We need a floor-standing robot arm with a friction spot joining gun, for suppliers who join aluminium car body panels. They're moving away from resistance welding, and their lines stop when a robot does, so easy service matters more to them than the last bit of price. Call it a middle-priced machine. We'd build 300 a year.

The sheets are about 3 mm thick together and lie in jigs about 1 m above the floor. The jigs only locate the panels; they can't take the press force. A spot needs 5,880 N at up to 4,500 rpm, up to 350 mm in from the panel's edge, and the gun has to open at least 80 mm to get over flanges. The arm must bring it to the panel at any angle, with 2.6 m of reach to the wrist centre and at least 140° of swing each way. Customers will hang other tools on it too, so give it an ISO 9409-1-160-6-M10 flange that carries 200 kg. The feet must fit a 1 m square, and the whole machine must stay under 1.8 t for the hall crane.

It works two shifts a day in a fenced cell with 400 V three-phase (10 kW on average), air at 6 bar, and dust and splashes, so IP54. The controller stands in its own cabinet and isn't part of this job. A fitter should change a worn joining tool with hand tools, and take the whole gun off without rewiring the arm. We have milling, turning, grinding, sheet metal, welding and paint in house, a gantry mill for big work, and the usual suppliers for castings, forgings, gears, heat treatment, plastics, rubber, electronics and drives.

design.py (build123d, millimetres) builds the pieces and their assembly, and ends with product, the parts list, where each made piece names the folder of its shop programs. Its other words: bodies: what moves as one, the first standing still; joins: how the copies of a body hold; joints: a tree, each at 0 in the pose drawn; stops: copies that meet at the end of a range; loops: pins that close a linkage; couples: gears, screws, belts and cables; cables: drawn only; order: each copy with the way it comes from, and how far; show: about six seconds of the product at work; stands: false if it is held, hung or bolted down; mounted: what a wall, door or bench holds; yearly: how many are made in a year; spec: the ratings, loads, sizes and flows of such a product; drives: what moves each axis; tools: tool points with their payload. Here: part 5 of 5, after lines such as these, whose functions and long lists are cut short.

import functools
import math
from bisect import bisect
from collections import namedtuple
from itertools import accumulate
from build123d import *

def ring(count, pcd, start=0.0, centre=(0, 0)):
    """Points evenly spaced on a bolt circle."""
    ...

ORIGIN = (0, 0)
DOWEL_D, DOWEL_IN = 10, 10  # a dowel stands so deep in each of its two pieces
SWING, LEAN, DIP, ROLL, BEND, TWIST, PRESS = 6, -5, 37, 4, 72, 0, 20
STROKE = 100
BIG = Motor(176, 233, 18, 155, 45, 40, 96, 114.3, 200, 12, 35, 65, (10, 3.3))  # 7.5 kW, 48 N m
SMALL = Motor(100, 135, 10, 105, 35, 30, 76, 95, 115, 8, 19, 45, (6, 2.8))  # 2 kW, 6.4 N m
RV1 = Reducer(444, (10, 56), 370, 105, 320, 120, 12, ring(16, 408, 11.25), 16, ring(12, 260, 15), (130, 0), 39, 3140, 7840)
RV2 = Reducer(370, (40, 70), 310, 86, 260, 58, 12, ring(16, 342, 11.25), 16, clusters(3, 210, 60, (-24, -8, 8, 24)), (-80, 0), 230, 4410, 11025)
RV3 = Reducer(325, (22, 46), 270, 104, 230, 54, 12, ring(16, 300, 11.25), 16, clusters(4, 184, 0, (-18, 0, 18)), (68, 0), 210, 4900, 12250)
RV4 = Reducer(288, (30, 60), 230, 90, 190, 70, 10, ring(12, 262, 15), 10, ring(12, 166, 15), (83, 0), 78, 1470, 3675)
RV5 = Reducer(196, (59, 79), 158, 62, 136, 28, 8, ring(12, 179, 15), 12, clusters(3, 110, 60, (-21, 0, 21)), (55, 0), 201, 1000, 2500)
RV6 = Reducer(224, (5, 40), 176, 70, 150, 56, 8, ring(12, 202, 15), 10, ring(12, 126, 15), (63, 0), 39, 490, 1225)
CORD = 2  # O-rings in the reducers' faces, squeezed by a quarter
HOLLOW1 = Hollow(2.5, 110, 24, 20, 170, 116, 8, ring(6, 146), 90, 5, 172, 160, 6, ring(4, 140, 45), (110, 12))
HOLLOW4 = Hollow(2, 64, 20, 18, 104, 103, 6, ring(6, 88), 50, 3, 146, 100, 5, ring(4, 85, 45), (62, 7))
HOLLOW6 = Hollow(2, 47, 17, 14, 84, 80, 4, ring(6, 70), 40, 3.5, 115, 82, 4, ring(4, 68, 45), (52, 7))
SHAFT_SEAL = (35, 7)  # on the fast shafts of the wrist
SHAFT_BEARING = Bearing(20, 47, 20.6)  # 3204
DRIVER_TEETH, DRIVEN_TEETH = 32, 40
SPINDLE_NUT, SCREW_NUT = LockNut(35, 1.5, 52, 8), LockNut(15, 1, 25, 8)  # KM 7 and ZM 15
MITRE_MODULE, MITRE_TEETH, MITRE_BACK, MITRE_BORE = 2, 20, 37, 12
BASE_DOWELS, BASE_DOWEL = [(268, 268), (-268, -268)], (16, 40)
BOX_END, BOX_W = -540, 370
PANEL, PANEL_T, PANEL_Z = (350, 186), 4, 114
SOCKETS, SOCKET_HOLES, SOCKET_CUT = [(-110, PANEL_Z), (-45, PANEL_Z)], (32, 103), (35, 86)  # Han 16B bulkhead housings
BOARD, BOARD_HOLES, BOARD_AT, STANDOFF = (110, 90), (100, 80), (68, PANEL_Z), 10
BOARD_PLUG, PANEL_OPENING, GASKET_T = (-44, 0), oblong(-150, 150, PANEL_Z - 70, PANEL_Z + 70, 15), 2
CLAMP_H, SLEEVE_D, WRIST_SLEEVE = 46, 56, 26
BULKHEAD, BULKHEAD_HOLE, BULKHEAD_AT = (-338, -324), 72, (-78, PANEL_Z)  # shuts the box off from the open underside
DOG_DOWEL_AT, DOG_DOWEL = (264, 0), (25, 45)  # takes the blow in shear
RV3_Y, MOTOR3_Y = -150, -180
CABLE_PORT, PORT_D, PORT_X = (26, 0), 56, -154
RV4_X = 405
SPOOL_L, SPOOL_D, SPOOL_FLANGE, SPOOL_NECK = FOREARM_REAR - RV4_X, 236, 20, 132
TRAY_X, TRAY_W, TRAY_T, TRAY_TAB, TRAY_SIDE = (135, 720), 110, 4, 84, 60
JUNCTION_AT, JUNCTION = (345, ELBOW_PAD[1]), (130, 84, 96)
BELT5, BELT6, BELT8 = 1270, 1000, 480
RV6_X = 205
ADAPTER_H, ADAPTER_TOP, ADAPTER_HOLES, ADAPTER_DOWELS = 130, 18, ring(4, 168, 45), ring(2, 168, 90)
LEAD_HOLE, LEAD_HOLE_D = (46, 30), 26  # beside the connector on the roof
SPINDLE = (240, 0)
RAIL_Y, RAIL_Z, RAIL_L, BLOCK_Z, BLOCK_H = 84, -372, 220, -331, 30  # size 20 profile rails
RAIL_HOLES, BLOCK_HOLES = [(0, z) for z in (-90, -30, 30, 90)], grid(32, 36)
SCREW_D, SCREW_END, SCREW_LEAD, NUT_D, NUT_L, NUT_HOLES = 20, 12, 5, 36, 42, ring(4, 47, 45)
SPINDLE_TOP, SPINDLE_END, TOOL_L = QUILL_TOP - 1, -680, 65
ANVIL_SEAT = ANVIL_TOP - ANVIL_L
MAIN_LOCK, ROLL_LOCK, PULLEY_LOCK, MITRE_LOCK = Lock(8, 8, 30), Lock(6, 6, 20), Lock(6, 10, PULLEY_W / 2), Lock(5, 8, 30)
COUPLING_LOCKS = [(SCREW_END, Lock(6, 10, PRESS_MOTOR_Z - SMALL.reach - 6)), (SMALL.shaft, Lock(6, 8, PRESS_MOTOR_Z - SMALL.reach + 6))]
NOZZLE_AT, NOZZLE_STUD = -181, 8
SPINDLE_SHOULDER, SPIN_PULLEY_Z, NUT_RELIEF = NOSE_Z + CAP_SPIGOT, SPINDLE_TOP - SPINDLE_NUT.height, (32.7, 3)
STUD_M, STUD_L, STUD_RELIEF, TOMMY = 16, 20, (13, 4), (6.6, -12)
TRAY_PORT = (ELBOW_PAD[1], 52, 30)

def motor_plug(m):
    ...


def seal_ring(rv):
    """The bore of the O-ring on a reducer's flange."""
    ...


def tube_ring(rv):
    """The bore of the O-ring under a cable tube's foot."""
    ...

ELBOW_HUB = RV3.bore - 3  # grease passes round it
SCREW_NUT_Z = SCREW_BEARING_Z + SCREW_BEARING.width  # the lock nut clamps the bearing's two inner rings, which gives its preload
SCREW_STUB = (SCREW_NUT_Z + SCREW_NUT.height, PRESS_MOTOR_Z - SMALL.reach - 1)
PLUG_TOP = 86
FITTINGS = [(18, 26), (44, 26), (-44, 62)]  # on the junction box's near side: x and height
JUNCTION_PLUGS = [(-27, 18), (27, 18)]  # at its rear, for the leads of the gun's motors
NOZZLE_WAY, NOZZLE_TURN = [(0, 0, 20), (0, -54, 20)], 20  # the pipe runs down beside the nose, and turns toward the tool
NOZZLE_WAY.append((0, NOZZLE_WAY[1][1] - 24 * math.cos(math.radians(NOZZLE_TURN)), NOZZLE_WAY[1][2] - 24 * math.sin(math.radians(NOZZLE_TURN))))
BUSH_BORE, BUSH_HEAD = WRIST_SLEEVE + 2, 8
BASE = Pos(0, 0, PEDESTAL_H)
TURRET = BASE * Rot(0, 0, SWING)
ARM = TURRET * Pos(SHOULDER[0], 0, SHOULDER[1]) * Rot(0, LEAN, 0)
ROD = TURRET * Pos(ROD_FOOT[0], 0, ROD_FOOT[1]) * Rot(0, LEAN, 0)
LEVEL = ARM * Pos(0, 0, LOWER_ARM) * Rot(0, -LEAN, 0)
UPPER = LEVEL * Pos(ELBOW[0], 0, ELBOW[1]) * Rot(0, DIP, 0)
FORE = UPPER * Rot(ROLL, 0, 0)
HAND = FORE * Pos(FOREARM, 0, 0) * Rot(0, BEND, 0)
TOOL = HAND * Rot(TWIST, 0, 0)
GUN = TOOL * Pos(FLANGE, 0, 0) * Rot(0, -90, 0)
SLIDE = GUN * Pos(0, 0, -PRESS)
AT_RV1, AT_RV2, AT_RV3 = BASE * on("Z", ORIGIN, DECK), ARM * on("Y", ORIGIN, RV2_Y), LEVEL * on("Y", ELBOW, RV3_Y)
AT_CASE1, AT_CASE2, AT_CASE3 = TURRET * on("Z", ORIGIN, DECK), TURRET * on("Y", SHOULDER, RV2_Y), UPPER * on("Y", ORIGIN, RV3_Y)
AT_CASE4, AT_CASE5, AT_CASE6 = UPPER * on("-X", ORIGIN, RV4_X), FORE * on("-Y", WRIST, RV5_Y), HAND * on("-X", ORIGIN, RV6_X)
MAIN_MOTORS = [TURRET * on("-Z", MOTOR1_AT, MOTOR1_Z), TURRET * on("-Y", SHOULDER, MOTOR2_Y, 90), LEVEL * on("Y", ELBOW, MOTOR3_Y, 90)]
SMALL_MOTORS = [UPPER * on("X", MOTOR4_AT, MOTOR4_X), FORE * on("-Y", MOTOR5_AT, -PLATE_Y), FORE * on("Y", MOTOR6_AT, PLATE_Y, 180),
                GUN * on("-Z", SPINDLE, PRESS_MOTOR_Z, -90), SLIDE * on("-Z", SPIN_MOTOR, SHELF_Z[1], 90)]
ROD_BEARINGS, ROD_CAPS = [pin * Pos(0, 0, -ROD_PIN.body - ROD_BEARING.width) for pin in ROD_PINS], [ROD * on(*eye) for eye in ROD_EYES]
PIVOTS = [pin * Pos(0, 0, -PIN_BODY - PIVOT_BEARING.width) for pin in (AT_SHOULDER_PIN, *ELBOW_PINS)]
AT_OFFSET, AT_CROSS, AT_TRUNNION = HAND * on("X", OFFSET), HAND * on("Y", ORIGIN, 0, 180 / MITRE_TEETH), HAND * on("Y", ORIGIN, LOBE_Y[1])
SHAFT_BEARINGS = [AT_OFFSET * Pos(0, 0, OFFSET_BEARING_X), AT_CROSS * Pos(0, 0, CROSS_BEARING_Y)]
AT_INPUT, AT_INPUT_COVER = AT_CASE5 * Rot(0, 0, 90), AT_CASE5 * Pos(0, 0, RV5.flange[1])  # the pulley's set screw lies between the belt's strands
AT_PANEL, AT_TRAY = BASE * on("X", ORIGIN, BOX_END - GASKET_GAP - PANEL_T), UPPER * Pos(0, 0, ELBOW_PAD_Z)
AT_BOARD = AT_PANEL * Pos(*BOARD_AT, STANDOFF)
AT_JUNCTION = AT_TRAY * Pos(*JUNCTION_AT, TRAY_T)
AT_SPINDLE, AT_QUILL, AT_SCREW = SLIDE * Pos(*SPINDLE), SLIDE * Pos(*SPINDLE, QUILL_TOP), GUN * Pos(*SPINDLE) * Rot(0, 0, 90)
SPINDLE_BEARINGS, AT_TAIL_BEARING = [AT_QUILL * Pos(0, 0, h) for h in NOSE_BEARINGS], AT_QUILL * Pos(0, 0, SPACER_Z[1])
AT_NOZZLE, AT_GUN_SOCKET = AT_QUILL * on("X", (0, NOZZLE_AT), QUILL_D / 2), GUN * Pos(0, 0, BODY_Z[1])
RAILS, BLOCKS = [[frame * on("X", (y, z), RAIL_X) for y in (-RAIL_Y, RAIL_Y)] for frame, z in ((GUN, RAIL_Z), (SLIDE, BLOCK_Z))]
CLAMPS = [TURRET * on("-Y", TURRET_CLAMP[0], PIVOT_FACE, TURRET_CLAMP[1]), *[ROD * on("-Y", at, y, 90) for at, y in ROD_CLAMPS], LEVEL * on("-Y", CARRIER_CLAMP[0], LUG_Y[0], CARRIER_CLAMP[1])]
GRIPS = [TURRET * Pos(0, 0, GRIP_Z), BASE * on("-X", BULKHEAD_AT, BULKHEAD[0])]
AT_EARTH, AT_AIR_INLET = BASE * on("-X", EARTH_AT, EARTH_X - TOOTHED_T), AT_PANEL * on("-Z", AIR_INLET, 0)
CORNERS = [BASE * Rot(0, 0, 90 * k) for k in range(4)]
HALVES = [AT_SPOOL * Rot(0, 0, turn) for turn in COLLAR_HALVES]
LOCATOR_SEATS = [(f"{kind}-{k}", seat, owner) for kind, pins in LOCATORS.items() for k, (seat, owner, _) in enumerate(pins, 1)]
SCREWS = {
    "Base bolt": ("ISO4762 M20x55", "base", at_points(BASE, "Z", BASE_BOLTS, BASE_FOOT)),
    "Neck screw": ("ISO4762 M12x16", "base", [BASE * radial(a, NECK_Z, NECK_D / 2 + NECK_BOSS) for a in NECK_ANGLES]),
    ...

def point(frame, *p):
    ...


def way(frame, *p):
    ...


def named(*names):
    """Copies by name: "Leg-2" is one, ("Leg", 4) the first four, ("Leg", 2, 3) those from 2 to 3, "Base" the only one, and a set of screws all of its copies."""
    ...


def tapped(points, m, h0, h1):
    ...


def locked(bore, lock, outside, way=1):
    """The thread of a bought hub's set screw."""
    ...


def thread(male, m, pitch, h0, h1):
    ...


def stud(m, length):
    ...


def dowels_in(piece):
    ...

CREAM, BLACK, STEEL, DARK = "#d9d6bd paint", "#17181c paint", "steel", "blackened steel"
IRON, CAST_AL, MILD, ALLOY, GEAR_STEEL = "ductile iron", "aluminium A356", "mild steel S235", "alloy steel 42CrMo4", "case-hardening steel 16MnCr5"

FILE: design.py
MADE = {
    **dict.fromkeys(("Foot plate", "Leg", "Beam", "Top pad", "Gusset", "Name plate", "Connector plate", "Cable tray", "Side plate", "Stop dog", "Hatch"), (MILD, CREAM)),
    **dict.fromkeys(("Base", "Turret", "Shoulder cover", "Lower arm", "Link rod", "Elbow carrier", "Roll spool", "Wrist body", "Gun adapter", "C frame"), (IRON, CREAM)),
    **dict.fromkeys(("Elbow housing", "Roll case", "Forearm", "Twist cover"), (CAST_AL, CREAM)),
    **dict.fromkeys(("Swing gear", "Swing pinion", "Roll gear", "Roll pinion", "Twist gear", "Offset shaft"), (GEAR_STEEL, STEEL)),
    **dict.fromkeys(("Shoulder pin", "Rod pin", "Cross shaft", "Trunnion", "Spindle", "Nose cap"), (ALLOY, DARK)),
    **dict.fromkeys(("Swing tube", "Roll tube", "Twist tube", "Spindle housing"), ("steel C45", DARK)),
    **dict.fromkeys(("Pin washer", "Motor plate", "Bearing keeper"), (MILD, "zinc steel")),
    **dict.fromkeys(("Stir tool", "Anvil"), ("stainless steel 420", STEEL)),  # keeps its hardness at the joint's 450 C
    **dict.fromkeys(("Press bracket", "Slide"), (IRON, BLACK)),
    **dict.fromkeys(("Elbow pin", "Tool flange"), (ALLOY, CREAM)),
    "Bend cover": (CAST_AL, BLACK),
    "Collar half": ("aluminium 5052-H32", BLACK),
    "Drive cover": ("steel DC01", CREAM),
    "Belt guard": ("steel DC01", BLACK),
    "Gun body": (CAST_AL, "#7d7f84 paint"),
    "Input cover": ("aluminium 6061-T6", "aluminium"),
    "Panel gasket": ("rubber NBR", "black rubber"),
    "Battery board": ("FR4", "green plastic"),
    "Rod cap": ("steel C45", CREAM),
    "Spindle spacer": ("steel C45", DARK),
    "Stop pin": ("structural steel S355", "zinc steel"),
}


def bought(name, grams, finish=STEEL, material="steel", **more):
    return {"bought": name, "finish": finish, "material": material, "grams": grams, **more}


def motor_pieces(size, name, grams):
    return {f"{size} {part}": bought(name, g, STEEL if part == "rotor" else BLACK) for part, g in zip(("motor", "rotor", "brake", "encoder"), grams)}


def seal_piece(shaft, size):
    return bought(f"lip seal {shaft} x {size[0]} x {size[1]}, NBR", round(shaft / 2), "black rubber", "rubber NBR")


def reducer_pieces(axis, rv, grams, hollow=None, through=False, lock=()):
    name = f"{'hollow ' if hollow else ''}cycloidal reducer {rv.rim} mm, ratio {rv.ratio}, {rv.rated} N m, {rv.peak} N m peak"
    threads = ([] if through else tapped(rv.output_holes, rv.output_m, 0, 2.2 * rv.output_m)) + (tapped(hollow.foot_holes, hollow.foot_m, 0, 14) if hollow else [])
    pieces = {
        f"{axis} reducer case": bought(name, grams[0], CREAM),
        f"{axis} reducer output": bought(name, grams[1], threads=threads),
        f"{axis} reducer input": bought(name, grams[2], threads=tapped(hollow.hub_holes, hollow.hub_m, hollow.hub_at, rv.length + 1) if hollow else list(lock)),
        f"{axis} O ring": {"bought": f"ORING {seal_ring(rv)}x{CORD}"},
    }
    if hollow:
        pieces[f"{axis} tube ring"] = {"bought": f"ORING {tube_ring(rv)}x{CORD}"}
        pieces[f"{axis} seal"] = seal_piece(hollow.tube, hollow.seal)
    return pieces


def bearing_pieces(place, name, grams):
    return {f"{place} bearing outer": bought(name, round(0.65 * grams)), f"{place} bearing inner": bought(name, round(0.35 * grams))}


BOUGHT = {
    **motor_pieces("Main", "AC servo motor 400 V 7.5 kW, 48 N m at 30 A, to 3500 rpm, with thermal protector, 24 V brake and absolute encoder", (19500, 7500, 4000, 900)),
    **motor_pieces("Small", "AC servo motor 400 V 2 kW, 6.4 N m at 7 A, to 6000 rpm, with thermal protector, 24 V brake and absolute encoder", (3800, 1600, 1000, 300)),
    **reducer_pieces("Swing", RV1, (34000, 44000, 2600), HOLLOW1),
    **reducer_pieces("Shoulder", RV2, (22000, 34000, 800), through=True, lock=locked(BIG.shaft, MAIN_LOCK, 56)),
    **reducer_pieces("Elbow", RV3, (18000, 33000, 1000), lock=locked(BIG.shaft, MAIN_LOCK, ELBOW_HUB)),
    **reducer_pieces("Roll", RV4, (13000, 14000, 900), HOLLOW4),
    **reducer_pieces("Bend", RV5, (4200, 6400, 400), through=True),
    **reducer_pieces("Twist", RV6, (6400, 7200, 450), HOLLOW6),
    **bearing_pieces("Pivot", "sealed spherical roller bearing 22210, 50 x 90 x 28", 700),
    **bearing_pieces("Rod", "sealed double-row cylindrical roller bearing NNF 5010, 50 x 80 x 40", 750),
    **bearing_pieces("Input", "ball bearing 6004, 20 x 42 x 12", 70),
    **bearing_pieces("Shaft", "double-row ball bearing 3204, 20 x 47 x 20.6", 160),
    **bearing_pieces("Cheek", "sealed ball bearing 61918, 90 x 125 x 18", 560),
    **bearing_pieces("Spindle", "sealed angular contact bearing 7007, 35 x 62 x 14, of a matched and preloaded set of three", 150),
    **bearing_pieces("Tail", "sealed ball bearing 6007, 35 x 62 x 14", 155),
    **bearing_pieces("Screw", "axial angular contact bearing ZKLN1545, 15 x 45 x 25", 210),
    "Motor pulley": bought("toothed pulley HTD 5M, 32 teeth, bore 19", 300, threads=locked(SMALL.shaft, PULLEY_LOCK, 46)),
    "Wrist pulley": bought("toothed pulley HTD 5M, 40 teeth, bore 20", 500, threads=locked(SHAFT_BEARING.bore, PULLEY_LOCK, 58)),
    "Spindle pulley": bought("toothed pulley HTD 5M, 40 teeth, bore 35", 400),
    **{f"{axis} belt": bought(f"toothed belt HTD {length}-5M-20", round(length * 0.075), "black rubber", "rubber CR") for axis, length in (("Bend", BELT5), ("Twist", BELT6), ("Spin", BELT8))},
    "Mitre gear": bought("hardened mitre gear, module 2, 20 teeth, bore 12", 130, threads=locked(MITRE_BORE, MITRE_LOCK, 32)),
    "Small key": bought("parallel key DIN 6885 A 4 x 4 x 14", 2),
    "Pulley key": bought("parallel key DIN 6885 A 6 x 6 x 18", 5),
    "Ball screw": bought("ball screw 20 x 5 with flanged nut", 420, threads=thread(True, SCREW_NUT.m, SCREW_NUT.pitch, SCREW_STUB[0], SCREW_NUT_Z - 1)),
    "Ball nut": bought("ball screw 20 x 5 with flanged nut", 350),
    "Coupling": bought("keyed servo coupling 36 mm, bores 19 and 12", 110, "aluminium", "aluminium", threads=[t for bore, lock in COUPLING_LOCKS for t in locked(bore, lock, 36, -1)]),
    "Offset circlip": bought("external retaining clip DIN 471 20 x 1.2", 1.3, DARK, "spring steel", flexible=True),
    **{f"{place} nut": bought(f"self-locking bearing nut M{nut.m} x {nut.pitch}", grams, DARK, threads=thread(False, nut.m, nut.pitch, 0, nut.height))
       for place, nut, grams in (("Spindle", SPINDLE_NUT, 70), ("Screw", SCREW_NUT, 18))},
    "Shaft seal": seal_piece(SHAFT_BEARING.bore, SHAFT_SEAL),
    "Rail": bought("profile rail guide, size 20, 220 long", 490),
    "Rail block": bought("profile rail guide, size 20, 220 long", 300, threads=tapped(BLOCK_HOLES, 5, BLOCK_H, BLOCK_H - 8)),
    "Cable clamp": bought("conduit holder NW56", 140, "#c9c7b4 plastic", "PA6"),
    "Cord grip": bought("split cord grip NW56 with flange", 120, "black plastic", "PA6"),
    **{f"{place} grommet": bought(f"split cable grommet for a {hole} mm hole", grams, "black rubber", "rubber NBR") for place, hole, grams in (("Elbow", 56, 35), ("Forearm", 80, 80), ("Gun", 76, 90))},
    "Bell mouth": bought("bell-mouth bush for a 33 mm tube", 10, "black plastic", "TPU"),
    "Sealing cap": bought("bore sealing cap 58 x 8, NBR", 25, "black rubber", "rubber NBR"),
    "Earth lug": bought("ring terminal M6, 6 mm2", 3, "brass", "copper"),
    "Earth washer": bought("toothed washer DIN 6798 A 6.4", 0.4, "zinc steel", "spring steel"),
    "Socket": bought("modular bulkhead connector Han 16B, 500 V 70 A", 330, BLACK, "aluminium"),
    **dict.fromkeys(("Gun socket", "Gun plug"), bought("modular connector Han 16B with hood and locking lever, for power, signal and air, 500 V 40 A", 330, BLACK, "aluminium")),
    "Junction box": bought("junction box IP67 with two motor sockets, air manifold, throttle and 24 V solenoid valve", 900, "#55585e paint", "aluminium",
                           threads=[{"male": False, "d": 10, "pitch": 1.5, "from": [x, -JUNCTION[1] / 2, h], "to": [x, 12 - JUNCTION[1] / 2, h]} for x, h in FITTINGS]),
    "Air fitting": bought("self-sealing push-in air fitting M10", 40, "brass", "brass", threads=stud(10, -8)),
    "Blow nozzle": bought("blow nozzle with push-in fitting and M8 stud", 50, "brass", "brass", threads=stud(8, -NOZZLE_STUD)),
    "Air inlet": bought("push-in air fitting M10 with hose barb", 45, "brass", "brass", threads=stud(10, -8)),
    "Buffer": bought("urethane sleeve 56 x 44 for a 40 mm pin", 65, "black rubber", "TPU"),
    "Standoff": {"bought": f"STANDOFF M3x{STANDOFF}"},
    **{name: {"bought": f"ISO2338 {d}x{length}"} for name, (d, length) in (("Dowel", (DOWEL_D, 2 * DOWEL_IN)), ("Base dowel", BASE_DOWEL), ("Dog dowel", DOG_DOWEL))},
    "Diamond pin": bought(f"hardened diamond locating pin {DOWEL_D} x {2 * DOWEL_IN}, shank u7", 10),
    "Gear case washer": {"bought": "ISO7089 M10"},
    "Forearm washer": {"bought": "ISO7089 M12"},
    **{name: {"bought": size, "finish": DARK if "ISO4762" in size and "pin" not in name and "cover" not in name else "zinc steel"} for name, (size, _, _) in SCREWS.items()},
}
PIECES = {name: {"folder": name.lower().replace(" ", "_"), "material": material, "finish": finish} for name, (material, finish) in MADE.items()}
for name in ("Stir tool", "Anvil"):
    PIECES[name]["threads"] = stud(STUD_M, STUD_L)
PIECES["Spindle"]["threads"] = tapped([ORIGIN], STUD_M, SPINDLE_END, SPINDLE_END + 24) + thread(True, SPINDLE_NUT.m, SPINDLE_NUT.pitch, SPINDLE_TOP, SPIN_PULLEY_Z)
PIECES["C frame"]["threads"] = tapped([SPINDLE], STUD_M, ANVIL_SEAT, ANVIL_SEAT - 24)


def housed(size, k):
    return [f"{size} {part}-{k}" for part in ("motor", "brake", "encoder")]


BODIES = {
    "base": ["Base", "Swing reducer output", "Swing tube", "Swing tube ring"],
    "turret": ["Turret", "Stop dog", "Dog dowel", "Cord grip-1", "Swing reducer case", "Swing O ring", "Swing seal", *housed("Main", 1), *housed("Main", 2), "Shoulder reducer case", "Shoulder O ring", "Shoulder cover",
               "Shoulder pin", "Pivot bearing inner-1", "Rod pin-1", "Rod bearing inner-1", "Pin washer-1", "Cable clamp-1"],
    "lower arm": ["Lower arm", "Sealing cap", "Shoulder reducer output", "Pivot bearing outer-1", ("Elbow pin", 2), ("Pivot bearing inner", 2, 3)],
    "rod": ["Link rod", ("Rod bearing outer", 2), ("Rod cap", 2), ("Cable clamp", 2, 3)],
    "carrier": ["Elbow carrier", ("Pivot bearing outer", 2, 3), "Rod pin-2", "Rod bearing inner-2", "Pin washer-2", "Elbow reducer output", *housed("Main", 3), "Cable clamp-4"],
    "elbow": ["Elbow housing", "Hatch", "Elbow grommet", "Elbow reducer case", "Elbow O ring", "Cable tray", "Junction box", ("Air fitting", 3), "Roll case", ("Gear case washer", 12), *housed("Small", 1),
              "Roll reducer case", "Roll O ring", "Roll seal"],
    "forearm": ["Forearm", ("Forearm washer", 12), "Forearm grommet", "Roll tube ring", "Roll reducer output", "Roll tube", "Roll spool", ("Collar half", 2), ("Motor plate", 2), *housed("Small", 2), *housed("Small", 3),
                "Bend belt", "Twist belt", "Bend cover", "Twist cover", "Bend reducer case", "Bend O ring", "Input cover", "Input bearing outer", "Shaft seal-1", "Cheek bearing outer"],
    "wrist": ["Wrist body", "Bend reducer output", "Trunnion", "Shaft seal-2", "Cheek bearing inner", ("Shaft bearing outer", 2), "Twist reducer case", "Twist O ring", "Twist seal"],
    "gun": ["Tool flange", "Twist tube ring", "Gun grommet", "Twist reducer output", "Twist tube", "Bell mouth", "Gun adapter", "Gun body", "Gun socket", "Gun plug", ("Side plate", 2), "Drive cover", "C frame", "Anvil",
            ("Rail", 2), "Press bracket", "Screw bearing outer", "Bearing keeper", *housed("Small", 4)],
    "slide": ["Slide", "Belt guard", ("Rail block", 2), "Ball nut", "Spindle housing", ("Spindle bearing outer", 3), "Tail bearing outer", "Nose cap", "Blow nozzle", "Motor plate-3", *housed("Small", 5), "Spin belt"],
    "spindle": ["Spindle", "Spindle nut", ("Spindle bearing inner", 3), "Spindle spacer", "Tail bearing inner", "Spindle pulley", "Pulley key-2", "Stir tool"],
    "swing gear": ["Swing gear", "Swing reducer input"],
    "swing rotor": ["Main rotor-1", "Swing pinion"],
    "shoulder rotor": ["Main rotor-2", "Shoulder reducer input"],
    "elbow rotor": ["Main rotor-3", "Elbow reducer input"],
    "roll gear": ["Roll gear", "Roll reducer input"],
    "roll rotor": ["Small rotor-1", "Roll pinion"],
    "bend input": ["Bend reducer input", "Input bearing inner", "Wrist pulley-1", "Pulley key-3"],
    "bend rotor": ["Small rotor-2", "Motor pulley-1"],
    "twist gear": ["Twist gear", "Twist reducer input"],
    "offset shaft": ["Offset shaft", "Offset circlip", "Shaft bearing inner-1", "Mitre gear-1", "Small key-1"],
    "cross shaft": ["Cross shaft", "Shaft bearing inner-2", "Mitre gear-2", "Small key-2", "Wrist pulley-2", "Pulley key-1"],
    "twist rotor": ["Small rotor-3", "Motor pulley-2"],
    "press rotor": ["Small rotor-4", "Coupling", "Ball screw", "Screw nut", "Screw bearing inner", "Small key-3"],
    "spin rotor": ["Small rotor-5", "Motor pulley-3"],
}

WELDS = [*[(f"Leg-{k}", f"{end}-{k}") for k in range(1, 5) for end in ("Foot plate", "Top pad")],
         *[(f"Beam-{k + row}", f"Leg-{leg}") for row in (0, 4) for k in range(1, 5) for leg in (k, k % 4 + 1)],
         *[(f"Gusset-{k}", f"Leg-{(k + 2) % 4 + 1}") for k in range(1, 5)], *[(f"Gusset-{k + 4}", f"Leg-{k}") for k in range(1, 5)],
         *[(f"Gusset-{k}", f"Beam-{(k + 1) % 4 + 1}") for k in range(1, 5)], *[(f"Gusset-{k + 4}", f"Beam-{k}") for k in range(1, 5)], ("Name plate-1", "Beam-3")]  # MAG fillets
PRESSED = [
    *[(f"Standoff-{k}", "Connector plate") for k in range(1, 5)], ("Swing seal", "Turret"), ("Roll seal", "Roll case"), ("Twist seal", "Wrist body"), ("Shaft seal-1", "Input cover"), ("Shaft seal-2", "Trunnion"),
    ("Stop pin", "Base"), ("Buffer", "Stop pin"), ("Sealing cap", "Shoulder reducer output"), ("Elbow grommet", "Elbow housing"), ("Forearm grommet", "Forearm"), ("Gun grommet", "Gun adapter"), ("Bell mouth", "Twist tube"),
    *[(f"Pivot bearing outer-{k}", seat) for k, seat in enumerate(("Lower arm", "Elbow carrier", "Elbow carrier"), 1)],
    *[(f"Pivot bearing inner-{k}", pin) for k, pin in enumerate(("Shoulder pin", "Elbow pin-1", "Elbow pin-2"), 1)],
    *[(f"Rod bearing {part}-{k}", seat) for k in (1, 2) for part, seat in (("outer", "Link rod"), ("inner", f"Rod pin-{k}"))],
    ("Input bearing outer", "Input cover"), ("Input bearing inner", "Bend reducer input"), ("Cheek bearing outer", "Forearm"), ("Cheek bearing inner", "Trunnion"),
    ("Shaft bearing outer-1", "Wrist body"), ("Shaft bearing inner-1", "Offset shaft"), ("Shaft bearing outer-2", "Trunnion"), ("Shaft bearing inner-2", "Cross shaft"),
    ("Screw bearing outer", "Press bracket"), ("Screw bearing inner", "Ball screw"), ("Tail bearing inner", "Spindle"),
    *[(f"Spindle bearing inner-{k}", "Spindle") for k in (1, 2, 3)],
    *[(pin, seat) for pin, seat, _ in LOCATOR_SEATS], ("Base dowel-1", "Top pad-1"), ("Base dowel-2", "Top pad-3"), ("Dog dowel", "Turret"),
]
CLIPPED = [("Offset circlip", "Offset shaft")]


def hinge(name, parent, child, frame, axis=(0, 0, 1), span=None, now=0):
    return {"name": name, "type": "hinge", "on": parent, "moves": child, "at": point(frame, 0, 0, 0), "axis": way(frame, *axis), **({"range": [v - now for v in span]} if span else {})}


X, Y = (1, 0, 0), (0, 1, 0)
JOINTS = [
    hinge("swing", "base", "turret", AT_RV1, span=(-160, 160), now=SWING),
    hinge("shoulder", "turret", "lower arm", ARM, Y, (-60, 76), LEAN),
    hinge("rod foot", "turret", "rod", ROD_BEARINGS[0], (0, 0, -1)),
    hinge("top pivot", "lower arm", "carrier", PIVOTS[1], (0, 0, -1)),
    hinge("elbow", "carrier", "elbow", UPPER * Pos(0, RV3_Y, 0), Y, (-90, 75), DIP),
    hinge("roll", "elbow", "forearm", UPPER * Pos(RV4_X, 0, 0), X, (-210, 210), ROLL),
    hinge("bend", "forearm", "wrist", HAND, Y, (-125, 125), BEND),
    hinge("twist", "wrist", "gun", TOOL * Pos(RV6_X, 0, 0), X, (-210, 210), TWIST),
    {"name": "press", "type": "slide", "on": "gun", "moves": "slide", "at": point(BLOCKS[0], 0, 0, 0), "axis": way(GUN, 0, 0, -1), "range": [-PRESS, STROKE - PRESS]},
    hinge("spin", "slide", "spindle", SPINDLE_BEARINGS[1], (0, 0, -1)),
    hinge("swing gear", "turret", "swing gear", AT_CASE1 * Pos(0, 0, RV1.length)),
    hinge("roll gear", "elbow", "roll gear", AT_CASE4 * Pos(0, 0, RV4.length)),
    hinge("bend input", "forearm", "bend input", AT_INPUT_COVER),
    hinge("twist gear", "wrist", "twist gear", AT_CASE6 * Pos(0, 0, RV6.length)),
    hinge("offset shaft", "wrist", "offset shaft", SHAFT_BEARINGS[0]),
    hinge("cross shaft", "wrist", "cross shaft", SHAFT_BEARINGS[1]),
    *[hinge(f"{axis} rotor", parent, f"{axis} rotor", place) for axis, parent, place in zip(
        ("swing", "shoulder", "elbow", "roll", "bend", "twist", "press", "spin"), ("turret", "turret", "carrier", "elbow", "forearm", "forearm", "gun", "slide"), MAIN_MOTORS + SMALL_MOTORS)],
]


def couple(follows, drive, between, **how):
    return {"follows": follows, "drive": drive, "between": named(*between), **how}


BELT_RATIO = DRIVEN_TEETH / DRIVER_TEETH
spur = lambda h: h.teeth / h.pinion
COUPLES = [
    couple("swing gear", "swing", ("Swing reducer input", "Swing reducer output"), ratio=RV1.ratio, unit=True),
    couple("swing rotor", "swing gear", ("Swing pinion", "Swing gear"), ratio=spur(HOLLOW1)),
    couple("shoulder rotor", "shoulder", ("Shoulder reducer input", "Shoulder reducer output"), ratio=-RV2.ratio, unit=True),
    couple("elbow rotor", "elbow", ("Elbow reducer input", "Elbow reducer case"), ratio=-RV3.ratio, unit=True),
    couple("roll gear", "roll", ("Roll reducer input", "Roll reducer output"), ratio=RV4.ratio, unit=True),
    couple("roll rotor", "roll gear", ("Roll pinion", "Roll gear"), ratio=spur(HOLLOW4)),
    couple("bend input", "bend", ("Bend reducer input", "Bend reducer output"), ratio=-RV5.ratio, unit=True),
    couple("bend rotor", "bend input", ("Motor pulley-1", "Wrist pulley-1"), belt="Bend belt-1"),
    couple("twist gear", "twist", ("Twist reducer input", "Twist reducer output"), ratio=RV6.ratio, unit=True),
    couple("offset shaft", "twist gear", ("Offset shaft", "Twist gear"), ratio=spur(HOLLOW6)),
    couple("cross shaft", "offset shaft", ("Mitre gear-2", "Mitre gear-1"), ratio=-1),
    # The bend axis also turns this belt, one pulley turn to its own, and the controller makes up for it
    couple("twist rotor", "cross shaft", ("Motor pulley-2", "Wrist pulley-2"), belt="Twist belt-1"),
    couple("press rotor", "press", ("Ball screw", "Ball nut"), ratio=-360 / SCREW_LEAD, unit=True),
    couple("spin rotor", "spin", ("Motor pulley-3", "Spindle pulley"), belt="Spin belt-1"),
]


def drive(joint, size, k, ratio, efficiency, speed, most=math.inf, **more):
    """Rated from the motor's standstill torque. most: what the reducer or the screw bears, to which the driver's current is limited."""
    torque, overload = {"Main": (48, 2), "Small": (6.4, 2.5)}[size]
    rated = torque * ratio * efficiency
    return {"joint": joint, "by": [f"{size} motor-{k}", f"{size} rotor-{k}"], "rated": round(rated), "peak": round(min(overload * rated, most)), "speed": speed, "brake": True, **more}

DRIVES = [
    drive("swing", "Main", 1, RV1.ratio * spur(HOLLOW1), 0.85, 105, RV1.peak),
    drive("shoulder", "Main", 2, RV2.ratio, 0.85, 90, RV2.peak),
    drive("elbow", "Main", 3, RV3.ratio, 0.85, 100, RV3.peak),
    drive("roll", "Small", 1, RV4.ratio * spur(HOLLOW4), 0.84, 120, RV4.peak),
    drive("bend", "Small", 2, RV5.ratio * BELT_RATIO, 0.84, 120, RV5.peak),
    drive("twist", "Small", 3, RV6.ratio * spur(HOLLOW6) * BELT_RATIO, 0.79, 200, RV6.peak, **{"with": "bend"}),
    drive("press", "Small", 4, math.tau * 1000 / SCREW_LEAD, 0.9, 250, 9000),
    drive("spin", "Small", 5, BELT_RATIO, 0.95, 27000),
]


# ---------------------------------------------------------------- order of assembly
def put(frame, toward, travel, *names):
    return {"put": [n for name in names for n in ([name] if name[0] == "@" else named(name))], "from": way(frame, *toward), "travel": travel}


def first(*names):
    return {"put": named(*names)}


def fasten(*sets):
    """Each set of screws comes along its own axis."""
    return [put(SCREWS[name][2][0], UP, int(SCREWS[name][0].split("x")[1]) + 14, name) for name in sets]


def group(name, *steps):
    return {"group": name, "steps": list(steps)}


def rings(place, k=1):
    return f"{place} bearing outer-{k}", f"{place} bearing inner-{k}"


def whole_motor(size, k):
    return (*housed(size, k), f"{size} rotor-{k}")


def hollow_unit(axis, case):
    """A hollow reducer with its O-ring, gear, cable tube and dowel."""
    return group(f"{axis} unit", first(*[f"{axis} reducer {part}" for part in ("case", "output", "input")]), put(case, UP, 100, f"{axis} O ring"), put(case, UP, 40, f"{axis} gear"),
                 *fasten(f"{axis} gear screw"), put(case, DOWN, 20, f"{axis} tube ring"), put(case, DOWN, 200, f"{axis} tube"), *fasten(f"{axis} tube screw"), put(case, DOWN, 20, *dowels_in(f"{axis} reducer output")))


def belt_motor(axis, k, plate):
    """A motor with its plate and pulley."""
    place = SMALL_MOTORS[k - 1]
    return group(f"{axis} motor", first(*whole_motor("Small", k)), put(place, UP, 60, f"Motor plate-{plate}"), *fasten(f"{axis} motor screw"), put(place, UP, 40, f"Motor pulley-{plate}"), *fasten(f"{axis} set screw"))


def wrist_belt(axis, k, lock):
    """The motor goes in slack, then its belt, then the driven pulley into the belt; the motor is drawn tight and screwed down last."""
    place = SMALL_MOTORS[k]
    return [belt_motor(axis, k + 1, k), put(place, UP, 220, f"@{axis} motor"), put(place, UP, 40, f"{axis} belt"), put(place, UP, 40, f"Wrist pulley-{k}"), *fasten(lock, f"{axis} plate screw")]


def threaded_in(*names, moves):
    """A piece that comes in by several straight moves: (frame, way, distance), from its place outward."""
    return {"put": [n for name in names for n in ([name] if name[0] == "@" else named(name))], "path": [[far * v for v in way(frame, *toward)] for frame, toward, far in moves]}


def one_by_one(name):
    """Screws that point different ways."""
    return [put(place, UP, 25, f"{name}-{k}") for k, place in enumerate(SCREWS[name][2], 1)]


UP, DOWN, NEAR, FAR, BACK = (0, 0, 1), (0, 0, -1), (0, -1, 0), Y, (-1, 0, 0)
ORDER = [
    first(("Foot plate", 4)), put(BASE, UP, 100, ("Leg", 4)),
    *[put(c, FAR, 160, f"Beam-{k + 1}", f"Beam-{k + 5}") for k, c in enumerate(CORNERS)], put(BASE, UP, 50, ("Top pad", 4)),
    *[put(c, NEAR, 30, f"Gusset-{k + 1}", f"Gusset-{(k + 2) % 4 + 5}") for k, c in enumerate(CORNERS)], put(BASE, NEAR, 30, "Name plate"),
    put(BASE, UP, 30, ("Base dowel", 2)), put(BASE, UP, 50, "Base"), *fasten("Base bolt"), *one_by_one("Neck screw"), put(BASE, UP, 80, "Stop pin"), put(BASE, UP, 60, "Buffer"),
    put(BASE, BACK, 230, "Cord grip-2"), put(BASE, BACK, 230, "Bulkhead screw"), put(BASE, BACK, 50, "Earth washer"), put(BASE, BACK, 50, "Earth lug"), put(BASE, BACK, 60, "Earth screw"),
    hollow_unit("Swing", AT_CASE1),
    group("swing axis", first("Turret"), put(BASE, DOWN, 160, "Swing seal"), put(BASE, DOWN, 200, "@Swing unit"), *fasten("Swing case bolt"),
          put(BASE, DOWN, 30, "Dog dowel"), put(BASE, DOWN, 30, "Stop dog"), *fasten("Dog screw")),
    put(BASE, UP, 120, "@swing axis"), *fasten("Swing output bolt", "Swing plug"), put(BASE, UP, 40, "Cord grip-1"), *fasten("Grip screw"),
    group("panel", first("Connector plate"), put(AT_PANEL, DOWN, 20, ("Standoff", 4)), put(AT_PANEL, DOWN, 40, ("Socket", 2)), *fasten("Socket screw"), put(AT_PANEL, DOWN, 40, "Air inlet"),
          put(AT_PANEL, UP, 30, "Battery board"), *fasten("Board screw")),
    put(BASE, BACK, 20, "Panel gasket"), put(BASE, BACK, 60, "@panel"), *fasten("Panel screw"),
    group("swing motor", first(*whole_motor("Main", 1)), put(MAIN_MOTORS[0], UP, 70, "Swing pinion"), *fasten("Swing set screw")), put(BASE, UP, 600, "@swing motor"), *fasten("Swing motor screw"),
    group("arm", first("Lower arm"), put(ARM, NEAR, 40, *rings("Pivot", 1))), put(ARM, UP, 450, "@arm"),
    group("shoulder unit", first("Shoulder reducer case", "Shoulder reducer output"), put(AT_CASE2, DOWN, 60, "Shoulder O ring"), put(AT_CASE2, DOWN, 20, "Sealing cap", *dowels_in("Shoulder reducer output"))),
    put(ARM, FAR, 120, "@shoulder unit"), *fasten("Shoulder case bolt", "Shoulder output bolt"), put(ARM, NEAR, 110, "Shoulder pin"), *fasten("Shoulder pin screw"), put(ARM, FAR, 50, "Shoulder cover"), *fasten("Shoulder cover screw", "Shoulder plug"),
    group("shoulder motor", first(*whole_motor("Main", 2)), put(MAIN_MOTORS[1], UP, 70, "Shoulder reducer input"), *fasten("Shoulder set screw")), put(ARM, FAR, 100, "@shoulder motor"), *fasten("Shoulder motor screw"),
    group("carrier", first("Elbow carrier"), put(LEVEL, NEAR, 40, *rings("Pivot", 2)), put(LEVEL, FAR, 60, *rings("Pivot", 3))),
    put(ARM, UP, 200, "@carrier"), put(ARM, NEAR, 110, "Elbow pin-1"), put(ARM, FAR, 110, "Elbow pin-2"), *fasten("Near pin screw", "Far pin screw"),
    group("rod", first("Link rod"), put(ROD, FAR, 60, *rings("Rod", 1)), put(ROD, NEAR, 60, *rings("Rod", 2))), put(ROD, BACK, 250, "@rod"),
    put(ROD, NEAR, 150, "Rod pin-1"), put(ROD, FAR, 150, "Rod pin-2"), *fasten("Foot pin screw", "Head pin screw"),
    put(ROD, FAR, 30, "Pin washer-1"), put(ROD, NEAR, 30, "Pin washer-2"), *fasten("Foot washer screw", "Head washer screw"),
    put(ROD, FAR, 30, "Rod cap-1"), put(ROD, NEAR, 30, "Rod cap-2"), *fasten("Foot cap screw", "Head cap screw"),
    put(ROD, NEAR, 40, ("Cable clamp", 4)), *fasten("Turret clamp screw", "Rod clamp screw", "Carrier clamp screw"),
    group("elbow unit", first("Elbow reducer case", "Elbow reducer output"), put(AT_CASE3, UP, 80, "Elbow O ring"), put(AT_CASE3, DOWN, 20, *dowels_in("Elbow reducer output"))),
    group("elbow", first("Elbow housing"), put(UPPER, NEAR, 140, "@elbow unit"), *fasten("Elbow case bolt", "Elbow plug"), put(UPPER, X, 20, *dowels_in("Elbow housing"))),
    put(LEVEL, FAR, 150, "@elbow"), *fasten("Elbow output bolt", "Carrier plug"),
    group("elbow motor", first(*whole_motor("Main", 3)), put(MAIN_MOTORS[2], UP, 70, "Elbow reducer input"), *fasten("Elbow set screw")), put(LEVEL, NEAR, 280, "@elbow motor"), *fasten("Elbow motor screw"),
    group("roll motor", first(*whole_motor("Small", 1)), put(SMALL_MOTORS[0], UP, 50, "Roll pinion"), *fasten("Roll set screw")),
    group("roll drive", first("Roll case"), put(UPPER, X, 100, "Roll seal"), put(UPPER, BACK, 80, "@roll motor"), *fasten("Roll motor screw")),
    put(UPPER, X, 220, "@roll drive"), put(UPPER, X, 80, ("Gear case washer", 12)), *fasten("Gear case screw"),
    *one_by_one("Roll plug"), put(UPPER, BACK, 30, "Elbow grommet"), put(UPPER, FAR, 20, "Hatch"), *fasten("Hatch screw"),
    hollow_unit("Roll", AT_CASE4), put(UPPER, X, 120, "@Roll unit"), *fasten("Roll case bolt"), put(UPPER, X, 40, "Roll spool"), put(FORE, X, SPOOL_L + 30, "Roll output bolt"),
    group("forearm", first("Forearm"), put(FORE, BACK, 40, "Forearm grommet")), put(FORE, X, 20, *dowels_in("Roll spool")), put(FORE, X, 40, "@forearm"),
    put(FORE, X, 500, ("Forearm washer", 12)), put(FORE, X, 500, "Forearm bolt"), *[put(half, X, 140, f"Collar half-{k}") for k, half in enumerate(HALVES, 1)], *one_by_one("Collar screw"),
    put(UPPER, UP, 60, "Cable tray"), *fasten("Tray screw"), put(UPPER, UP, 80, "Junction box"), *fasten("Junction screw"), put(UPPER, NEAR, 30, ("Air fitting", 3)),
    group("offset shaft", first("Offset shaft"), put(AT_OFFSET, DOWN, 100, *rings("Shaft", 1)), put(AT_OFFSET, DOWN, 80, "Offset circlip"), put(AT_OFFSET, X, 20, "Small key-1"),
          put(AT_OFFSET, DOWN, 40, "Mitre gear-1"), *fasten("Offset mitre screw")),
    hollow_unit("Twist", AT_CASE6),
    group("wrist", first("Wrist body"), put(HAND, X, 90, "Twist seal"), put(HAND, X, 170, "@offset shaft"), *fasten("Retaining screw", "Twist plug"), *one_by_one("Mitre plug"),
          put(HAND, X, 100, "@Twist unit"), *fasten("Twist case bolt"), put(HAND, BACK, 40, "Bell mouth"), put(HAND, X, 30, "Tool flange"), *fasten("Flange bolt"), put(HAND, X, 30, *dowels_in("Tool flange"))),
    put(HAND, X, 260, "@wrist"),
    group("bend unit", first("Bend reducer case", "Bend reducer output", "Bend reducer input"), put(AT_CASE5, DOWN, 80, "Bend O ring"), put(AT_CASE5, DOWN, 20, *dowels_in("Bend reducer output"))),
    put(FORE, NEAR, 120, "@bend unit"), *fasten("Bend output bolt"),
    group("input cover", first("Input cover"), put(AT_INPUT_COVER, DOWN, 30, *rings("Input"))), put(FORE, NEAR, 70, "@input cover"), *fasten("Bend case bolt", "Bend plug"),
    put(FORE, NEAR, 40, "Shaft seal-1"), put(AT_INPUT, X, 20, "Pulley key-3"),
    group("trunnion", first("Trunnion"), put(AT_TRUNNION, DOWN, 50, *rings("Cheek"))),
    group("cross shaft", first("Cross shaft"), put(AT_CROSS, UP, 80, *rings("Shaft", 2)), put(AT_CROSS, X, 20, "Small key-2"), put(AT_CROSS, DOWN, 40, "Mitre gear-2"),
          *fasten("Cross mitre screw"), put(AT_CROSS, UP, 90, "@trunnion")),
    put(FORE, FAR, 100, "@cross shaft"), *fasten("Trunnion screw"), put(FORE, FAR, 40, "Shaft seal-2"), put(AT_CROSS, X, 20, "Pulley key-1"),
    *wrist_belt("Bend", 1, "Input set screw"), *wrist_belt("Twist", 2, "Cross set screw"),
    put(FORE, NEAR, 50, "Bend cover"), put(FORE, FAR, 50, "Twist cover"), *fasten("Bend cover screw", "Twist cover screw"),
    put(GUN, DOWN, 40, "Gun adapter"), *fasten("Adapter bolt"), put(GUN, DOWN, 130, "Gun grommet"), put(GUN, DOWN, 20, *dowels_in("Gun adapter")),
    group("gun body", first("Gun body"), put(GUN, DOWN, 20, *dowels_in("Gun body")), put(GUN, DOWN, 200, "C frame"), *fasten("Frame rear bolt", "Frame floor bolt"), put(GUN, UP, 40, "Anvil"),
          put(GUN, UP, 30, "Gun socket"), *fasten("Gun socket screw")),
    put(GUN, DOWN, 50, "@gun body"), *fasten("Body bolt"), threaded_in("Gun plug", moves=[(GUN, UP, 15.5), (GUN, NEAR, 170)]),
    *[put(GUN, X, 50, f"Rail-{k}", f"Rail block-{k}") for k in (1, 2)],
    put(GUN, X, 34, ("Rail screw", 1, 2), ("Rail screw", 4, 6), "Rail screw-8"),
    {**put(GUN, X, 34, "Rail screw-3", "Rail screw-7"), "aside": {f"Rail block-{k}": [60 * v for v in way(GUN, *DOWN)] for k in (1, 2)}},
    group("spindle", first("Spindle housing"), *[put(GUN, DOWN, 60, *rings("Spindle", k)) for k in (3, 2, 1)], put(GUN, DOWN, 20, "Nose cap"), *fasten("Cap screw"),
          put(GUN, UP, 200, "Spindle spacer"), put(GUN, UP, 70, *rings("Tail")), put(GUN, DOWN, 260, "Spindle"), threaded_in("Pulley key-2", moves=[(GUN, X, 6), (GUN, UP, 60)]),
          put(GUN, UP, 50, "Spindle pulley"), put(GUN, UP, 20, "Spindle nut"), put(GUN, UP, 50, "Spin belt"), put(GUN, X, 30, "Blow nozzle")),
    belt_motor("Spin", 5, 3),
    group("slide", first("Slide"), put(GUN, DOWN, 40, "@spindle"), *fasten("Housing screw"), put(GUN, UP, 130, "@Spin motor"), *fasten("Spin plate screw"),
          put(GUN, DOWN, 120, "Belt guard"), *fasten("Guard screw"), put(GUN, UP, 160, "Ball screw", "Ball nut"), *fasten("Nut screw")),
    put(GUN, X, 150, "@slide"), *fasten("Block screw"), put(GUN, DOWN, 40, "Stir tool"),
    group("bracket", first("Press bracket"), put(GUN, DOWN, 40, *rings("Screw")), put(GUN, DOWN, 20, "Bearing keeper"), *fasten("Keeper screw")),
    threaded_in("@bracket", moves=[(GUN, UP, 60), (GUN, X, 220)]), put(GUN, X, 40, *dowels_in("Press bracket")), *fasten("Bracket bolt"),
    put(GUN, UP, 80, "Screw nut"), threaded_in("Small key-3", moves=[(AT_SCREW, X, 5), (GUN, UP, 100)]), put(GUN, UP, 80, "Coupling"), put(GUN, UP, 70, *whole_motor("Small", 4)),
    *fasten("Press motor screw", "Lower coupling screw", "Upper coupling screw"),
    put(GUN, NEAR, 20, "Side plate-1"), put(GUN, FAR, 20, "Side plate-2"), *fasten("Near plate screw", "Far plate screw"), put(GUN, X, 260, "Drive cover"), *fasten("Near cover screw", "Far cover screw"),
]


# ---------------------------------------------------------------- electrics
# The controller stands in a cabinet of its own, with the main switch and fuses; its two cables plug into the sockets behind the base.
# Rails: 400 V three-phase, 10 kVA, rectified to 565 V for eight servo drivers; 24 V 7 A for the brakes and the air valve; 5 V 1.6 A for the encoders;
#   3.6 V from the cells on the battery board, fused at 100 mA, to both sockets, which keeps the encoders' turn counts.
# Each motor has one hybrid lead, with three phases, earth, and pairs for brake, encoder supply, encoder data and battery, and a keyed plug:
#   swing, shoulder, elbow: drivers 1 to 3, 30 A rated, limited to 32, 35 and 43 A, 4 x 4 mm2, brake outputs 1 to 3 of 1 A, from socket 1;
#     their windings give 1.6 N m/A, and so 340 V at 3,500 rpm;
#   roll, bend, twist, press, spin: drivers 4 to 8, 7 A rated, limited to 18, 13, 13, 9 and 18 A, 4 x 1.5 mm2, brake outputs 4 to 8 of 0.6 A, from socket 2;
#     their windings give 0.92 N m/A, and so 335 V at 6,000 rpm.
# The leads of press and spin and the air hose are plugged at the junction box and again on the gun, so that the gun comes off and the piece through the wrist can be renewed.
# Every encoder goes to its driver's serial input, and reports its motor's temperature. The stop buttons on cabinet and pendant open the drivers' contactor and the brake rail.
# The air valve in the junction box has a two-core lead from socket 2, output 1, 0.1 A; it lets air at 6 bar from the inlet behind the base through to the nozzle that cools the tool.
# Earth goes from socket 1 to a screw in the base, and by each motor's lead and bare flange to the link that carries it.
FRAMES = {"base": BASE, "turret": TURRET, "rod": ROD, "carrier": LEVEL, "elbow": UPPER, "forearm": FORE, "wrist": HAND, "gun": GUN, "slide": SLIDE}
MAIN_LEAD, SMALL_LEAD, HOSE, WIRE = 15, 11, 8, 5


def run(body, *points):
    """Stations of a cable in a body's frame: a point, or a point and its direction."""
    return [(body, Vector(point(FRAMES[body], *p[:3])), Vector(way(FRAMES[body], *p[3:])) if p[3:] else None) for p in points]


def station(body, frame, at, toward):
    return [(body, Vector(point(frame, *at)), Vector(way(frame, *toward)))]


def aimed(route):
    """Where a station has no direction, the cable runs evenly through it."""
    steps = [(b[1] - a[1]).normalized() for a, b in zip(route, route[1:])]
    return [(body, p, d or (before + after).normalized()) for (body, p, d), before, after in zip(route, steps[:1] + steps, steps + steps[-1:])]


def lane(route, across):
    """The same route, moved sideways within its bundle."""
    u, out = Vector(0, 1, 0.1), []
    for body, p, d in aimed(route):
        u = (u - d * u.dot(d)).normalized()
        out.append((body, p + u * across[0] + d.cross(u) * across[1], d))
    return out


def cable(d, finish, route):
    return {"d": d, "finish": finish, "through": [[body, [round(v, 1) for v in p], [round(v, 3) for v in toward]] for body, p, toward in aimed(route)]}


in_clamp = lambda body, k: station(body, CLAMPS[k], (0, 0, CLAMP_H), X)
from_socket = lambda k, z: run("base", (BOX_END + 15, SOCKETS[k][0], PANEL_Z + z, 1, 0, 0))
to_motor = lambda body, place, m: station(body, place, motor_plug(m), UP)
# The harness twists between the two cord grips, and between the grommets of elbow, forearm and gun; it slides in the two holders on the rod.
THROUGH_BASE = (station("base", GRIPS[1], (0, 0, 24), DOWN) + run("base", (BULKHEAD[1] + 10, *BULKHEAD_AT, 1, 0, 0), (-215, -62, 92), (-100, -20, 70), (0, 0, 180, 0, 0, 1))
                + station("turret", GRIPS[0], (0, 0, 24), UP))
TO_WINDOW = run("turret", (20, -95, 478, 0.3, -1, 0), (62, -215, 462, 0, -1, -0.1))
UP_THE_ROD = (run("turret", (42, -305, 452, -0.4, -0.9, -0.05), (-45, -384, 440, -0.9, -0.2, 0.3)) + in_clamp("turret", 0) + run("rod", (-10, -392, 10), (-8, -340, 210))
              + in_clamp("rod", 1) + in_clamp("rod", 2))
OVER_THE_TOP = run("rod", (12, -306, 1040)) + run("carrier", (-320, -322, 205)) + in_clamp("carrier", 3) + run("carrier", (60, -330, 352, 1, 0.1, 0.35))
SECOND_STRAND = run("rod", (-8, -302, 815, -0.5, 0, 1), (-104, -302, 1050, 0, 0, 1)) + run("carrier", (-415, -312, 160), (-260, -326, 272), (-130, -336, 290, 1, 0, 0.15))
TO_ELBOW = run("carrier", (132, -255, 408, 0.1, 1, 0.35), (60, -135, 435), (-70, -110, 388), (-140, -42, 335), (-75, 22, 365), (35, 22, 400))  # slack for the elbow's range
INTO_ELBOW = run("elbow", (-175, *CABLE_PORT, 1, 0, 0), (-120, *CABLE_PORT, 1, 0, 0))
THROUGH_ROLL = run("elbow", (20, 13, 0), (165, 4, 0), (250, 0, 0, 1, 0, 0)) + run("forearm", (420, 0, 0, 1, 0, 0), (685, 0, 0, 1, 0, 0))
# The gun's lines lie in a sleeve from the forearm to the gun's plug; the bow above the wrist's motors takes up what the bend axis gives back
THROUGH_WRIST = (run("forearm", (780, -20, 50), (900, -35, 88), (1010, -12, 60), (1100, 2, 18), (1250, 2, 0, 1, 0, 0)) + run("wrist", (RV6_X - HOLLOW6.tube_length - BUSH_HEAD, 0, 0, 1, 0, 0))
                 + run("gun", (0, 0, -ADAPTER_TOP, 0, 0, -1)) + station("gun", AT_GUN_SOCKET, (0, 0, PLUG_TOP), DOWN))
BACK_TO_PORT = run("elbow", (90, 14, 208), (-60, 18, 182), (-180, 24, 115), (-228, CABLE_PORT[0], 48, 0, 0, -1)) + INTO_ELBOW + THROUGH_ROLL
OVER_THE_GUN = run("gun", (206, 0, -16, 0.5, 0, 1), (258, 0, 26, 1, 0, 0), (298, 0, -8, 0, 0, -1))
HARNESS = THROUGH_BASE + TO_WINDOW + UP_THE_ROD + OVER_THE_TOP
UPPER_HARNESS = HARNESS + TO_ELBOW + INTO_ELBOW
TO_JUNCTION = HARNESS + TO_ELBOW[:4] + run("elbow", (-150, 25, 130), (-40, 32, 180), (110, 35, 200)) + station("elbow", AT_JUNCTION, (-JUNCTION[0] / 2 - 1, 0, 48), X)
LANES, OUTER_LANES, WRIST_LANES = [(0, 0), *ring(5, 23)], ring(5, 41, 36), ring(3, 13)
to_gun = lambda k: lane(BACK_TO_PORT, LANES[k + 3]) + lane(THROUGH_WRIST, WRIST_LANES[k])
from_gun_socket = lambda y: station("gun", AT_GUN_SOCKET, (0, y, -20), DOWN)
BLACK_LEAD, GREY_SLEEVE, BLUE_HOSE, EARTH_WIRE = "black rubber", "#4b4c55 plastic", "#2f6fb5 plastic", "#7fb02a plastic"
CABLES = [
    cable(MAIN_LEAD, BLACK_LEAD, from_socket(0, 24) + lane(THROUGH_BASE, OUTER_LANES[0]) + run("turret", (-10, -10, 590), (-95, -58, 730, -1, -0.4, 0)) + to_motor("turret", MAIN_MOTORS[0], BIG)),
    cable(MAIN_LEAD, BLACK_LEAD, from_socket(0, 0) + lane(THROUGH_BASE, OUTER_LANES[1]) + run("turret", (-50, 120, 490), (-40, 400, 590), (85, 555, 650, 1, 0, 0)) + to_motor("turret", MAIN_MOTORS[1], BIG)),
    cable(MAIN_LEAD, BLACK_LEAD, from_socket(0, -24) + lane(HARNESS, OUTER_LANES[2]) + run("carrier", (130, -372, 378), (182, -435, 360, 0.3, -1, -0.3), (200, -483, 292, 0.1, 0, -1)) + to_motor("carrier", MAIN_MOTORS[2], BIG)),
    cable(SMALL_LEAD, BLACK_LEAD, from_socket(1, 30) + lane(UPPER_HARNESS, LANES[0]) + to_motor("elbow", SMALL_MOTORS[0], SMALL)),
    cable(SMALL_LEAD, BLACK_LEAD, from_socket(1, 18) + lane(UPPER_HARNESS + THROUGH_ROLL, LANES[1]) + run("forearm", (765, 12, 30), (806, 52, 60, 0.3, 1, 0), (812, 96, 14, 0, 0, -1)) + to_motor("forearm", SMALL_MOTORS[1], SMALL)),
    cable(SMALL_LEAD, BLACK_LEAD, from_socket(1, 6) + lane(UPPER_HARNESS + THROUGH_ROLL, LANES[2]) + run("forearm", (800, -45, 25), (903, -88, -5, 1, 0, -0.3)) + to_motor("forearm", SMALL_MOTORS[2], SMALL)),
    *[cable(SMALL_LEAD, BLACK_LEAD, from_socket(1, z) + lane(TO_JUNCTION, LANES[k + 3])) for k, z in enumerate((-6, -18))],
    *[cable(SMALL_LEAD, BLACK_LEAD, station("elbow", AT_JUNCTION, (-JUNCTION[0] / 2 - 1, *at), BACK) + to_gun(k)) for k, at in enumerate(JUNCTION_PLUGS)],
    cable(SMALL_LEAD, BLACK_LEAD, from_gun_socket(-30) + run("gun", (22, -3, -186), (LEAD_HOLE[0], LEAD_HOLE[1] - 5, -146, 0, 0, 1), (56, 20, -100), (100, 6, -72, 1, -0.2, 0.1), (165, 0, -52))
          + OVER_THE_GUN + to_motor("gun", SMALL_MOTORS[3], SMALL)),
    cable(SMALL_LEAD, BLACK_LEAD, from_gun_socket(28) + run("gun", (-25, 45, -240, 0, 0, -1), (-45, 0, -290, 0, -1, 0), (-45, -45, -240, 0.1, 0, 1), (0, -22, -200, 1, 0.5, 0)) + to_motor("slide", SMALL_MOTORS[4], SMALL)),
    cable(HOSE, BLUE_HOSE, station("base", AT_AIR_INLET, (0, 0, -22), DOWN) + lane(TO_JUNCTION, LANES[5])),
    cable(WIRE, BLACK_LEAD, from_socket(1, -30) + lane(TO_JUNCTION[:-1], OUTER_LANES[3]) + TO_JUNCTION[-1:]),
    cable(HOSE, BLACK_LEAD, station("elbow", AT_JUNCTION, (FITTINGS[2][0], -JUNCTION[1] / 2 - 34, FITTINGS[2][1]), NEAR) + run("elbow", (255, -80, 240, -1, 0, 0)) + to_gun(2)),
    cable(HOSE, BLACK_LEAD, from_gun_socket(0) + run("gun", (22, 18, -178), (LEAD_HOLE[0], LEAD_HOLE[1] + 6, -146, 0, 0, 1), (58, 32, -100), (105, 30, -84, 1, 0.2, -0.1), (215, 92, -170), (255, 95, -330, 0, 0, -1), (285, 85, -500))
          + run("slide", (352, 40, -552, 0.1, -1, -0.2)) + station("slide", AT_NOZZLE, (0, 0, 34), DOWN)),
    cable(24, BLACK_LEAD, station("elbow", AT_JUNCTION, (JUNCTION[0] / 2 + 1, 0, 48), X) + station("elbow", AT_TRAY, (TRAY_X[1], *TRAY_PORT[:2]), X)),  # empty conduit for a user's lines
    *[cable(WIRE, BLACK_LEAD, station("base", AT_BOARD, (*BOARD_PLUG, 1.6), UP) + run("base", (-470, -10, PANEL_Z + z, 0, -1, 0), (BOX_END + 15, y + 10, PANEL_Z + z, -1, 0, 0)))
      for (y, _), z in zip(SOCKETS, (38, 12))],
    cable(WIRE, EARTH_WIRE, from_socket(0, -36) + run("base", (-490, -60, 55), (-500, 30, 58)) + station("base", AT_EARTH, (-22, 0, 3), X)),
    cable(SLEEVE_D, GREY_SLEEVE, UP_THE_ROD + OVER_THE_TOP),
    cable(SLEEVE_D + 12, GREY_SLEEVE, station("rod", CLAMPS[1], (45, 0, CLAMP_H), X) + station("rod", CLAMPS[2], (-45, 0, CLAMP_H), X)),  # a laced jacket between the holders
    cable(42, GREY_SLEEVE, SECOND_STRAND),
    cable(WRIST_SLEEVE, BLACK_LEAD, THROUGH_WRIST),
    cable(WRIST_SLEEVE, BLACK_LEAD, OVER_THE_GUN),
]

product = {
    "name": "Friction spot joining robot",
    "yearly": 300,
    "pieces": {**PIECES, **BOUGHT},
    "bodies": {body: named(*names, *[name for name, (_, owner, _) in SCREWS.items() if owner == body], *[pin for pin, _, owner in LOCATOR_SEATS if owner == body])
               for body, names in BODIES.items()},
    "joins": [[*named(*pair), how] for how, pairs in (("weld", WELDS), ("press", PRESSED), ("snap", CLIPPED)) for pair in pairs],
    "joints": JOINTS,
    "loops": [{"between": ["rod", "carrier"], "at": point(ROD_BEARINGS[1], 0, 0, 0), "axis": way(LEVEL, *Y)}],
    "couples": COUPLES,
    "stops": [{"joint": "press", "at": -PRESS, "between": ["Ball nut-1", "Bearing keeper-1"]}, {"joint": "press", "at": STROKE - PRESS, "between": ["Stir tool-1", "Anvil-1"]}],
    "drives": DRIVES,
    "tools": [{"on": "Tool flange-1", "at": point(GUN, 0, 0, 0), "payload_kg": 200}],
    "cables": CABLES,
    "order": ORDER,
    "show": [
        {"move": {"swing": -35, "shoulder": 22, "elbow": -25, "roll": 30, "bend": -20, "twist": 60, "press": -PRESS}, "seconds": 1.6},
        {"move": {"swing": -20, "shoulder": 32, "elbow": -12, "roll": -4, "bend": -7, "twist": 0}, "seconds": 1.2},
        {"move": {"press": STROKE - PRESS - 2, "spin": 720}, "seconds": 1},
        {"move": {"spin": 1800}, "seconds": 0.8, "steady": True},
        {"move": {"press": 0, "spin": 2160}, "seconds": 0.6},
        {"move": {"swing": 0, "shoulder": 0, "elbow": 0, "roll": 0, "bend": 0, "twist": 0}, "seconds": 1.4},
    ],
    "stands": False,  # anchored to the floor inside a fenced cell, which keeps hands from its links and jaws
    "mounted": named(("Foot plate", 4)),
    # Motors, plugs and gear rooms are sealed each by itself; flanges without an O-ring take liquid gasket, which is not drawn
    "spec": {"grams": 1515000, "volts": 400, "watts": 10000, "ip": 54, "loads": [{"on": "Anvil-1", "newtons": 5880, "way": way(GUN, *DOWN)}],
             "flows": [{"of": "air", "bar": 6, "in": point(AT_NOZZLE, 0, 0, 30), "out": point(AT_NOZZLE, *(Vector(NOZZLE_WAY[2]) * 0.9 + Vector(NOZZLE_WAY[1]) * 0.1)), "bore": 4}]},
}
